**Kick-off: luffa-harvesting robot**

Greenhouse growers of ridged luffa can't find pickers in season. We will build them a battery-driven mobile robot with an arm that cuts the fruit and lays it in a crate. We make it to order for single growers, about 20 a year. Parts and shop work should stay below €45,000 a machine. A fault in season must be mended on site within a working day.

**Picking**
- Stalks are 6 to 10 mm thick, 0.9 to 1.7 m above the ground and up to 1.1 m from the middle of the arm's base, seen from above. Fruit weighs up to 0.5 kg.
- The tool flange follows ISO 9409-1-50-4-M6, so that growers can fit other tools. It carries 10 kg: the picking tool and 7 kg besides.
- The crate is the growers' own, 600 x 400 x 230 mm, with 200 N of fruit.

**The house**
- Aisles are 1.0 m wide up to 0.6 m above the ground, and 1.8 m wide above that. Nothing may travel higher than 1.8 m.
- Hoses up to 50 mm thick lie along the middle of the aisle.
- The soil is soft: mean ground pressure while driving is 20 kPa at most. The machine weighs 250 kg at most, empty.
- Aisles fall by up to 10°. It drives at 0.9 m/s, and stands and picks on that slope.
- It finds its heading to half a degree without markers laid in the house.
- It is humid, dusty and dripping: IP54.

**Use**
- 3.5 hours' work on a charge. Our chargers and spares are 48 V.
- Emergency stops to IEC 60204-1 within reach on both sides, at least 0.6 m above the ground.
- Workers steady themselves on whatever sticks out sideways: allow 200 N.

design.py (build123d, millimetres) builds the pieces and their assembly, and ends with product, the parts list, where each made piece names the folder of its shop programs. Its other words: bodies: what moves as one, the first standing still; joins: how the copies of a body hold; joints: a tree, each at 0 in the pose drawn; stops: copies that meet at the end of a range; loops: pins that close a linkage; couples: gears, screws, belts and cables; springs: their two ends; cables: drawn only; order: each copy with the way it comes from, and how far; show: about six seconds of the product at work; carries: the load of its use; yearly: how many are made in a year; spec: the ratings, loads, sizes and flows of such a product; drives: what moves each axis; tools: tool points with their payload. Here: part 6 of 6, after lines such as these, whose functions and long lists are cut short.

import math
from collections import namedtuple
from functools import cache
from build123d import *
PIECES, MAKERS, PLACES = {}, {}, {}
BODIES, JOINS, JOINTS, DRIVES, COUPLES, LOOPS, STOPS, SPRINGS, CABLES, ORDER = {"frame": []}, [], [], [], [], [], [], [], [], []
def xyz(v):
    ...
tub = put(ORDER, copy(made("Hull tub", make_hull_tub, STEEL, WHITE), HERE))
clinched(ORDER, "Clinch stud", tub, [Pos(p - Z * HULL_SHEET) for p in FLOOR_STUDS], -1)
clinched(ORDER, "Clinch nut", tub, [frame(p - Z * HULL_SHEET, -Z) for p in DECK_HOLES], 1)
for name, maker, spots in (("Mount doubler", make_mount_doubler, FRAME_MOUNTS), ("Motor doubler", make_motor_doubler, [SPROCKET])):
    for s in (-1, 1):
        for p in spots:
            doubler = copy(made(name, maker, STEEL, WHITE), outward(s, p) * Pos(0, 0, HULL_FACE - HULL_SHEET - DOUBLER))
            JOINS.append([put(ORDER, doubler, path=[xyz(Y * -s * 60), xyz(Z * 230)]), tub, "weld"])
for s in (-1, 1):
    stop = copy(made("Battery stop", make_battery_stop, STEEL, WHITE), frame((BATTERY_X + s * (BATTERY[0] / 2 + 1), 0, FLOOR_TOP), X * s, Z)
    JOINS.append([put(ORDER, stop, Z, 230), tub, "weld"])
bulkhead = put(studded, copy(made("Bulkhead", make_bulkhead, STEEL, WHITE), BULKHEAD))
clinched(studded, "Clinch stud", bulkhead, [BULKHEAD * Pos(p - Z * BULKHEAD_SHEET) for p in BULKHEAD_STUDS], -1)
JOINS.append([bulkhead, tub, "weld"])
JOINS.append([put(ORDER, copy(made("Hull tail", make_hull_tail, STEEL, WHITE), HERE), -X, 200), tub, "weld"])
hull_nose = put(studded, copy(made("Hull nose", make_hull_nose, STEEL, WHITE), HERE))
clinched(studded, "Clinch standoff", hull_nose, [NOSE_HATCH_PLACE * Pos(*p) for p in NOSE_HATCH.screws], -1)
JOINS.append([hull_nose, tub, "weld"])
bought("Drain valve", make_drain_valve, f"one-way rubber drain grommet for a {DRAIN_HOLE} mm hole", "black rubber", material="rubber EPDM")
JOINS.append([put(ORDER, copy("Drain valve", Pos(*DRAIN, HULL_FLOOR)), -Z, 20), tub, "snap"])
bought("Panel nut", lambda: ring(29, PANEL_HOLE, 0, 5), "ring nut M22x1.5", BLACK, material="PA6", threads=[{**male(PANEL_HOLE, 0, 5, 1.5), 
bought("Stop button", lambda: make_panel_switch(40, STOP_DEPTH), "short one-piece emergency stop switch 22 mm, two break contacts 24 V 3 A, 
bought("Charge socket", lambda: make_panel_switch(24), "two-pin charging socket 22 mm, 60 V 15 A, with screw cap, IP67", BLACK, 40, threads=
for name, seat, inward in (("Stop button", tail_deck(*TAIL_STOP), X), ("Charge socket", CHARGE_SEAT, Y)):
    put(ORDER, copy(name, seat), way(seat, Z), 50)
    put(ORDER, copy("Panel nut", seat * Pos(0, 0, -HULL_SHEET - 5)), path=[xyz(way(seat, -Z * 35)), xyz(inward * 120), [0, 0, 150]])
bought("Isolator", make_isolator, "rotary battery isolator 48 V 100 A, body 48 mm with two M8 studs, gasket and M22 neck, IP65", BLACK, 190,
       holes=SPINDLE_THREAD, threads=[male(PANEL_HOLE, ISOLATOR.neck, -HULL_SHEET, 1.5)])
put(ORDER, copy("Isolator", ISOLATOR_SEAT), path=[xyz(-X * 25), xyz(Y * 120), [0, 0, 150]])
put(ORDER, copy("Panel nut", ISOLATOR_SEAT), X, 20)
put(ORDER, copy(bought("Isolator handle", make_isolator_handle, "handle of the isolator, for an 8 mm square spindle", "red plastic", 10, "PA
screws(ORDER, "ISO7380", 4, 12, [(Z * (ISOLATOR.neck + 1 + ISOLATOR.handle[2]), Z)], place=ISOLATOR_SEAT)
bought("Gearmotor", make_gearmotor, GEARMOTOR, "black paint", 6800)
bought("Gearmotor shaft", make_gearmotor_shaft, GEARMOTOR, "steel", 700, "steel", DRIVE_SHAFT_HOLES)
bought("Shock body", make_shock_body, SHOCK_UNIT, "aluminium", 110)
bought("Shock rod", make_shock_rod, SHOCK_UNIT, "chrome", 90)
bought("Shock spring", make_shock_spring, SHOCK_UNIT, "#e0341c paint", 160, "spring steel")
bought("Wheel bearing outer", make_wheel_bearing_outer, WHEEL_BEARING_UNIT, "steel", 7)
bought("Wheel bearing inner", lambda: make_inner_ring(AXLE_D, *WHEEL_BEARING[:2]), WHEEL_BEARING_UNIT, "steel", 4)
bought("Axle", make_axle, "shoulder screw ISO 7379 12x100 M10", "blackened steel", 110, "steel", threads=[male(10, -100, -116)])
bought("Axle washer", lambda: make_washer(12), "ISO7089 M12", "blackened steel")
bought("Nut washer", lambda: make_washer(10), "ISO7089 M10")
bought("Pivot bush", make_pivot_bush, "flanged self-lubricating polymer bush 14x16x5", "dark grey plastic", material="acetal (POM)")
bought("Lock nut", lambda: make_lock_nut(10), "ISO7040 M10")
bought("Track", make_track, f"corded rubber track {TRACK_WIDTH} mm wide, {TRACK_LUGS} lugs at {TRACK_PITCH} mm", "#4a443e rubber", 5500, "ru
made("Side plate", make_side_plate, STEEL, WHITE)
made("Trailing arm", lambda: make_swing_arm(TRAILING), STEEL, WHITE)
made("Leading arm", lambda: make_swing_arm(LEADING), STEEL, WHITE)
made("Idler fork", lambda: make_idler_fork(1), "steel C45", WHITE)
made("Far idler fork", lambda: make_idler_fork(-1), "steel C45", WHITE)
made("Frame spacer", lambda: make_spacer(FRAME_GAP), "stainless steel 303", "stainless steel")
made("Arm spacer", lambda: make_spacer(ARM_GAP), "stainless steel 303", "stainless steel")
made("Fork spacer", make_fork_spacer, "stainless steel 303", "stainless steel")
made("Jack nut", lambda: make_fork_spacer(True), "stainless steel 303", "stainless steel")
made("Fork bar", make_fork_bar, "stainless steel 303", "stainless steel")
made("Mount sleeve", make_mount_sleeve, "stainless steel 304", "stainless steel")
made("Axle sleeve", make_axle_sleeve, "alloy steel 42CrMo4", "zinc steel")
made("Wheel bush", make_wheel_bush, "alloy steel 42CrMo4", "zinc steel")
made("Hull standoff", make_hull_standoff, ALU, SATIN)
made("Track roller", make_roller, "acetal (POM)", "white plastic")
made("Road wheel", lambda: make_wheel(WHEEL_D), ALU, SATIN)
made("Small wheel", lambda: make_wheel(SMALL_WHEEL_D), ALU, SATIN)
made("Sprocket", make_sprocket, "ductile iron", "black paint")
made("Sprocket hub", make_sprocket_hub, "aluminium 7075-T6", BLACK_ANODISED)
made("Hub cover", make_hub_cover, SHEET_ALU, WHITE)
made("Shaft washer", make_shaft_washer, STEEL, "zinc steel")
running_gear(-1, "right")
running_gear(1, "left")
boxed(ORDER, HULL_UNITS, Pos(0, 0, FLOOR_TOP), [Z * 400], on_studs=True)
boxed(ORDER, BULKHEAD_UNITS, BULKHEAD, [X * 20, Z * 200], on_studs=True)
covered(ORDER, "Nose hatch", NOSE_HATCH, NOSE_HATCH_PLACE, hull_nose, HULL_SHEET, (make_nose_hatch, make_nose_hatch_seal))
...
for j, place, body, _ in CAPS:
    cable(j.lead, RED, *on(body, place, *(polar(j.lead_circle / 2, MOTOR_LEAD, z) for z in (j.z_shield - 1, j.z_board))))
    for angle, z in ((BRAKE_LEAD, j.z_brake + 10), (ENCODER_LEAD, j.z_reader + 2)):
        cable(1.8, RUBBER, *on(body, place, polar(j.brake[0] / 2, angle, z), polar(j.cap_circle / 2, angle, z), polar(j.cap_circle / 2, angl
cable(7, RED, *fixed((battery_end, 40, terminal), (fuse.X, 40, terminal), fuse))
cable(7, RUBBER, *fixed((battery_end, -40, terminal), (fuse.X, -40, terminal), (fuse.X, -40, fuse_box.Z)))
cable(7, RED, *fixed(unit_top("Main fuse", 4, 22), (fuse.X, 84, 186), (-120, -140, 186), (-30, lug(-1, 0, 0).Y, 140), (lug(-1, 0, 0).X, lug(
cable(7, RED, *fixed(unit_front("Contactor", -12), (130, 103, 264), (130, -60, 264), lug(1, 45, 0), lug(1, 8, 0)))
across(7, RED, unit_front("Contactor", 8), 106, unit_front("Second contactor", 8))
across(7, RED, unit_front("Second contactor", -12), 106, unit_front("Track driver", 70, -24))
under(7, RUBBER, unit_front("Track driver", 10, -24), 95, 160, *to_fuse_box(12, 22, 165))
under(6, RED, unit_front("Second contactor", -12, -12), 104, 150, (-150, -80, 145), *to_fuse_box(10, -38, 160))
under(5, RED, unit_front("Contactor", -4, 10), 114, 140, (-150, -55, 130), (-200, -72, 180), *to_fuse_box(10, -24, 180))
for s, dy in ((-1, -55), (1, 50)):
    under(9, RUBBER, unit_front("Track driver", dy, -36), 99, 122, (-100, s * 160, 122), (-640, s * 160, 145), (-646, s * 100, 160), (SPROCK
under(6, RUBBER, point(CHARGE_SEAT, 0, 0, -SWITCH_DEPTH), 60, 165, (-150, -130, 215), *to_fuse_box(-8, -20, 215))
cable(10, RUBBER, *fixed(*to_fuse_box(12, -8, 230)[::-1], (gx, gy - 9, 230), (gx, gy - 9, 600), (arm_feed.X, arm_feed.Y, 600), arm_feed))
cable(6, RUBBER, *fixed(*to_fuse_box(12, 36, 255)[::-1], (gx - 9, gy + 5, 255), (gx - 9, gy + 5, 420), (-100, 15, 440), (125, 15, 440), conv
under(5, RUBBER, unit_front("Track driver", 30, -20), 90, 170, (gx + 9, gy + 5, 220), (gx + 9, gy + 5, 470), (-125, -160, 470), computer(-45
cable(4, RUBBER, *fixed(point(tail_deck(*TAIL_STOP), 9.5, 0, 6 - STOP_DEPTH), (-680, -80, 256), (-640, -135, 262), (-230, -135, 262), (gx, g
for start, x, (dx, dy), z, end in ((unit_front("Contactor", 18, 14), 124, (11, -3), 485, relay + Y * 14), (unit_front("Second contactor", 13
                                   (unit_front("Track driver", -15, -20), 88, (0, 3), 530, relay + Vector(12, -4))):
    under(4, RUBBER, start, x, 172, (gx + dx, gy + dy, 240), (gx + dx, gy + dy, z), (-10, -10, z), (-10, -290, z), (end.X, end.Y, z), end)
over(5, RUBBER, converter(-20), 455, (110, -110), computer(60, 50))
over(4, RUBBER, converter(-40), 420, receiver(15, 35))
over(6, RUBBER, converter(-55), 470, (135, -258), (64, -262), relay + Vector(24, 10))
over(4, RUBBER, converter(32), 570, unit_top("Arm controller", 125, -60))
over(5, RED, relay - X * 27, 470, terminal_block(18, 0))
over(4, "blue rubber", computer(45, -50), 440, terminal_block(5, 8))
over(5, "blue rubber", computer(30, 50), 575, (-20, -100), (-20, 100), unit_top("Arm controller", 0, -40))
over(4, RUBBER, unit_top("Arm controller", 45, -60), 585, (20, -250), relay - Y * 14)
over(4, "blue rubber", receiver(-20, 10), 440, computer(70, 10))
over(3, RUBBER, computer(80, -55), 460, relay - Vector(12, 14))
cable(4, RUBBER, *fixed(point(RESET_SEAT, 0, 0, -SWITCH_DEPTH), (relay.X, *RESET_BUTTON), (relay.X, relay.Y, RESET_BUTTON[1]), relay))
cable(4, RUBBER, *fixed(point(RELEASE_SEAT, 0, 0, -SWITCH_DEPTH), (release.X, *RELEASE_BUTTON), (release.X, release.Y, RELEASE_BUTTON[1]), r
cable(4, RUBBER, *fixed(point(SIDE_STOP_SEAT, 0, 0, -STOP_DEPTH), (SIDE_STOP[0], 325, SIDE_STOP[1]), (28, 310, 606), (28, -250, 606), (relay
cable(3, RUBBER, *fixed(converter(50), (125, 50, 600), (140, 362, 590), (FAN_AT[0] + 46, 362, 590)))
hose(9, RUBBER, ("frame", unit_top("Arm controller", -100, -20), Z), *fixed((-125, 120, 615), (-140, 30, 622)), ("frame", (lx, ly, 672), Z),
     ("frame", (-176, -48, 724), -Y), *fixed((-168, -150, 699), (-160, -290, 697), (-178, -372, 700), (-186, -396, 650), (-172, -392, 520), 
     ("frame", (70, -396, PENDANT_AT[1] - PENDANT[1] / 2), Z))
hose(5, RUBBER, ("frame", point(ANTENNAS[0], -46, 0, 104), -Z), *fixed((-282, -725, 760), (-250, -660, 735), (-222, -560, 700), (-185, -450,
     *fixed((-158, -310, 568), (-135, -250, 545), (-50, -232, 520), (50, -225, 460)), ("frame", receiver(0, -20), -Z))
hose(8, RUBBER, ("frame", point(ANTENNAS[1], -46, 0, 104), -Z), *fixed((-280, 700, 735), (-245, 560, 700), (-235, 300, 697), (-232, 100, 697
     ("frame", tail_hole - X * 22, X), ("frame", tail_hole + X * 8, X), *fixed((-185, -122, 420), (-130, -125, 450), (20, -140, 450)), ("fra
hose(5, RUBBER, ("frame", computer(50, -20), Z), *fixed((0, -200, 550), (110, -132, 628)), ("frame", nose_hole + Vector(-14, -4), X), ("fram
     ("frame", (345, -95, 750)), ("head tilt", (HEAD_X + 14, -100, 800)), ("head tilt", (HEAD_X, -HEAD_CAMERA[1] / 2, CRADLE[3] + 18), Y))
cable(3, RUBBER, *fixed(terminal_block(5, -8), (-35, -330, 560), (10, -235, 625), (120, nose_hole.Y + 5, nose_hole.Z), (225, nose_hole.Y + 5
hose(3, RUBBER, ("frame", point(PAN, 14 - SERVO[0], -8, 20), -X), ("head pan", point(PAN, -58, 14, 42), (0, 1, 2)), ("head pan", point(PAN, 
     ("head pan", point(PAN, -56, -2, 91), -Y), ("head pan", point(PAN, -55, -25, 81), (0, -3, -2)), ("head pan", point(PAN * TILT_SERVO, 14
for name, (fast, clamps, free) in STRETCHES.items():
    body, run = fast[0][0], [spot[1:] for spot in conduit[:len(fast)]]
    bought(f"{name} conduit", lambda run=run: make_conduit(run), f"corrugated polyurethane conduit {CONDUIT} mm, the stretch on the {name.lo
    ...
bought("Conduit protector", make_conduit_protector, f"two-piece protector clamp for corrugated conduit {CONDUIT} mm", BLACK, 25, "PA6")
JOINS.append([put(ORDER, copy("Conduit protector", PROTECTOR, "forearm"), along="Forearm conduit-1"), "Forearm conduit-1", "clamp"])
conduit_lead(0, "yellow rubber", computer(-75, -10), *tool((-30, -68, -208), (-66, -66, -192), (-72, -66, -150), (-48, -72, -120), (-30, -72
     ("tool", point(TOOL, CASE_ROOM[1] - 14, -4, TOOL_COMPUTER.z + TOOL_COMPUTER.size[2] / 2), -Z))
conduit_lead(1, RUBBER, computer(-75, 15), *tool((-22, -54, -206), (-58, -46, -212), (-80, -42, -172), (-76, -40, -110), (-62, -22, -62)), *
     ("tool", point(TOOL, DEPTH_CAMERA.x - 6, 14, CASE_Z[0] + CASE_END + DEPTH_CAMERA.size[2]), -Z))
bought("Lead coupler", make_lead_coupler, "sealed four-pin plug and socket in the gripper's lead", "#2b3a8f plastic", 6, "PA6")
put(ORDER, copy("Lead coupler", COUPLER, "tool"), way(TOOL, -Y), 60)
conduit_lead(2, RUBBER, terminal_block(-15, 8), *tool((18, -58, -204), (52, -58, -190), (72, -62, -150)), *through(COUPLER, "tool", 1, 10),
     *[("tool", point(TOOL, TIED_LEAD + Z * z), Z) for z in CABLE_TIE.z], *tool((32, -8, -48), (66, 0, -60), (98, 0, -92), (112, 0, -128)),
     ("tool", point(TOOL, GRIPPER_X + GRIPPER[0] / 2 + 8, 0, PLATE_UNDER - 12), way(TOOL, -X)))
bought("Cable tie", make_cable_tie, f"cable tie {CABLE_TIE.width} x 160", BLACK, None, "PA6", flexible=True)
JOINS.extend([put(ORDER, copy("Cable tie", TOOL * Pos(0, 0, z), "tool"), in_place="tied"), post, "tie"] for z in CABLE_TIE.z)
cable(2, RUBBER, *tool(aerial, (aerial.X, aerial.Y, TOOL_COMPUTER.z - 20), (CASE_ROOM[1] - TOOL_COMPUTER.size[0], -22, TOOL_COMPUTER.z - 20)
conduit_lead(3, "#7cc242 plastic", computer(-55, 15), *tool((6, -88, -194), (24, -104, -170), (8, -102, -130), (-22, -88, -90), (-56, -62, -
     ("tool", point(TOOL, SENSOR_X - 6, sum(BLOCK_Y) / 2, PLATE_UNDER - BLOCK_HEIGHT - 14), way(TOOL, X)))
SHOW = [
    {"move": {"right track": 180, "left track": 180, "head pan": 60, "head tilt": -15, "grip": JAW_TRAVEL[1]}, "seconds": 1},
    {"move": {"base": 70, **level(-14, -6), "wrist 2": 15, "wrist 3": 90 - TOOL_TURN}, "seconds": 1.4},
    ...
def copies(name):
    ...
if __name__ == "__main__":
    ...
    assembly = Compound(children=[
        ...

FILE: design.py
        *copies("Small wear ring"),  # Small wear ring
        *copies("Small brake"),  # Small brake
        *copies("Small brake disc"),  # Small brake disc
        *copies("Small motor encoder ring"),  # Small motor encoder ring
        *copies("Small output encoder ring"),  # Small output encoder ring
        *copies("Small encoder reader"),  # Small encoder reader
        *copies("Small tube bearing outer"),  # Small tube bearing outer
        *copies("Small tube bearing inner"),  # Small tube bearing inner
        *copies("Small drive board"),  # Small drive board
        *copies("Hex spacer M3x6"),  # Hex spacer M3x6
        *copies("Countersunk screw M4x14"),  # Countersunk screw M4x14
        *copies("Small gap band"),  # Small gap band
        *copies("Tool head"),  # Tool head
        *copies("Tool socket"),  # Tool socket
        *copies("Spare socket"),  # Spare socket
        *copies("Teach button"),  # Teach button
        *copies("Tool flange"),  # Tool flange
        *copies("Flange plug"),  # Flange plug
        *copies("Light ring"),  # Light ring
        *copies("Tool gap band"),  # Tool gap band
        *copies("Large harness grommet"),  # Large harness grommet
        *copies("Large cap seal"),  # Large cap seal
        *copies("Large cap"),  # Large cap
        *copies("Sealing screw"),  # Sealing screw
        *copies("Medium harness grommet"),  # Medium harness grommet
        *copies("Medium cap seal"),  # Medium cap seal
        *copies("Medium cap"),  # Medium cap
        *copies("Small harness grommet"),  # Small harness grommet
        *copies("Small cap seal"),  # Small cap seal
        *copies("Small cap"),  # Small cap
        *copies("Tool lead grommet"),  # Tool lead grommet
        *copies("Tool adapter"),  # Tool adapter
        *copies("Diamond pin 6x12"),  # Diamond pin 6x12
        *copies("Dowel 6x12"),  # Dowel 6x12
        *copies("Tool post"),  # Tool post
        *copies("Cap screw M6x12"),  # Cap screw M6x12
        *copies("Tool plate"),  # Tool plate
        *copies("Gripper body"),  # Gripper body
        *copies("Gripper jaw"),  # Gripper jaw
        *copies("Gripper cover screw"),  # Gripper cover screw
        *copies("Button screw M5x16"),  # Button screw M5x16
        *copies("Finger"),  # Finger
        *copies("Anvil"),  # Anvil
        *copies("Pad shoe"),  # Pad shoe
        *copies("Grip pad"),  # Grip pad
        *copies("Tip screw"),  # Tip screw
        *copies("Button screw M3x12"),  # Button screw M3x12

        *copies("Blade finger"),  # Blade finger
        *copies("Blade"),  # Blade
        *copies("Clamp block"),  # Clamp block
        *copies("Distance sensor"),  # Distance sensor
        *copies("Camera back"),  # Camera back
        *copies("Tool computer"),  # Tool computer
        *copies("Camera floor"),  # Camera floor
        *copies("Depth camera"),  # Depth camera
        *copies("Button screw M4x16"),  # Button screw M4x16
        *copies("Aerial"),  # Aerial
        *copies("Grommet 22x6"),  # Grommet 22x6
        *copies("Camera top"),  # Camera top
        *copies("Near camera cover"),  # Near camera cover
        *copies("Far camera cover"),  # Far camera cover
        *copies("Camera bracket"),  # Camera bracket
        *copies("Button screw M5x12"),  # Button screw M5x12
        *copies("Lid bracket"),  # Lid bracket
        *copies("Conduit clamp"),  # Conduit clamp
        *copies("Cap screw M5x70"),  # Cap screw M5x70
        *copies("Upper clamp"),  # Upper clamp
        *copies("Upper clamp liner"),  # Upper clamp liner
        *copies("Conduit holder"),  # Conduit holder
        *copies("Cap screw M5x65"),  # Cap screw M5x65
        *copies("Forearm clamp"),  # Forearm clamp
        *copies("Forearm clamp liner"),  # Forearm clamp liner
        *copies("Crate"),  # Crate
        *copies("Lid conduit"),  # Lid conduit
        *copies("Upper arm conduit"),  # Upper arm conduit
        *copies("Forearm conduit"),  # Forearm conduit
        *copies("Tool conduit"),  # Tool conduit
        *copies("Conduit protector"),  # Conduit protector
        *copies("Lead coupler"),  # Lead coupler
        *copies("Cable tie"),  # Cable tie
    ])

product = {
    "name": "Tracked luffa-harvesting robot",
    "yearly": 20,
    "pieces": PIECES,
    "bodies": BODIES,
    "joins": JOINS,
    "joints": JOINTS,
    # 10 kg at full reach asks 270 N m of the shoulder and 126 of the elbow. At 70% their motors and gears give 3.6 x 120 x 0.7 = 302 and 1.6 x 120 x 0.7 = 134
    # without pause, and gears of size 32 and 25 bear a mean load of 281 and 140
    "drives": DRIVES,
    "couples": COUPLES,
    "loops": LOOPS,
    "stops": STOPS,
    "springs": SPRINGS,
    "cables": CABLES,
    "order": ORDER,
    "tools": [{"on": "Tool flange-1", "at": xyz(TOOL.position), "payload_kg": 7}],  # 10 kg at the flange, less the picking tool
    "carries": [{"on": ["Crate-1"], "newtons": 200}],
    "show": SHOW,
    "spec": {"grams": 200000, "volts": 48, "mates": [["Tool flange-1", "PCD 50"]]},
}
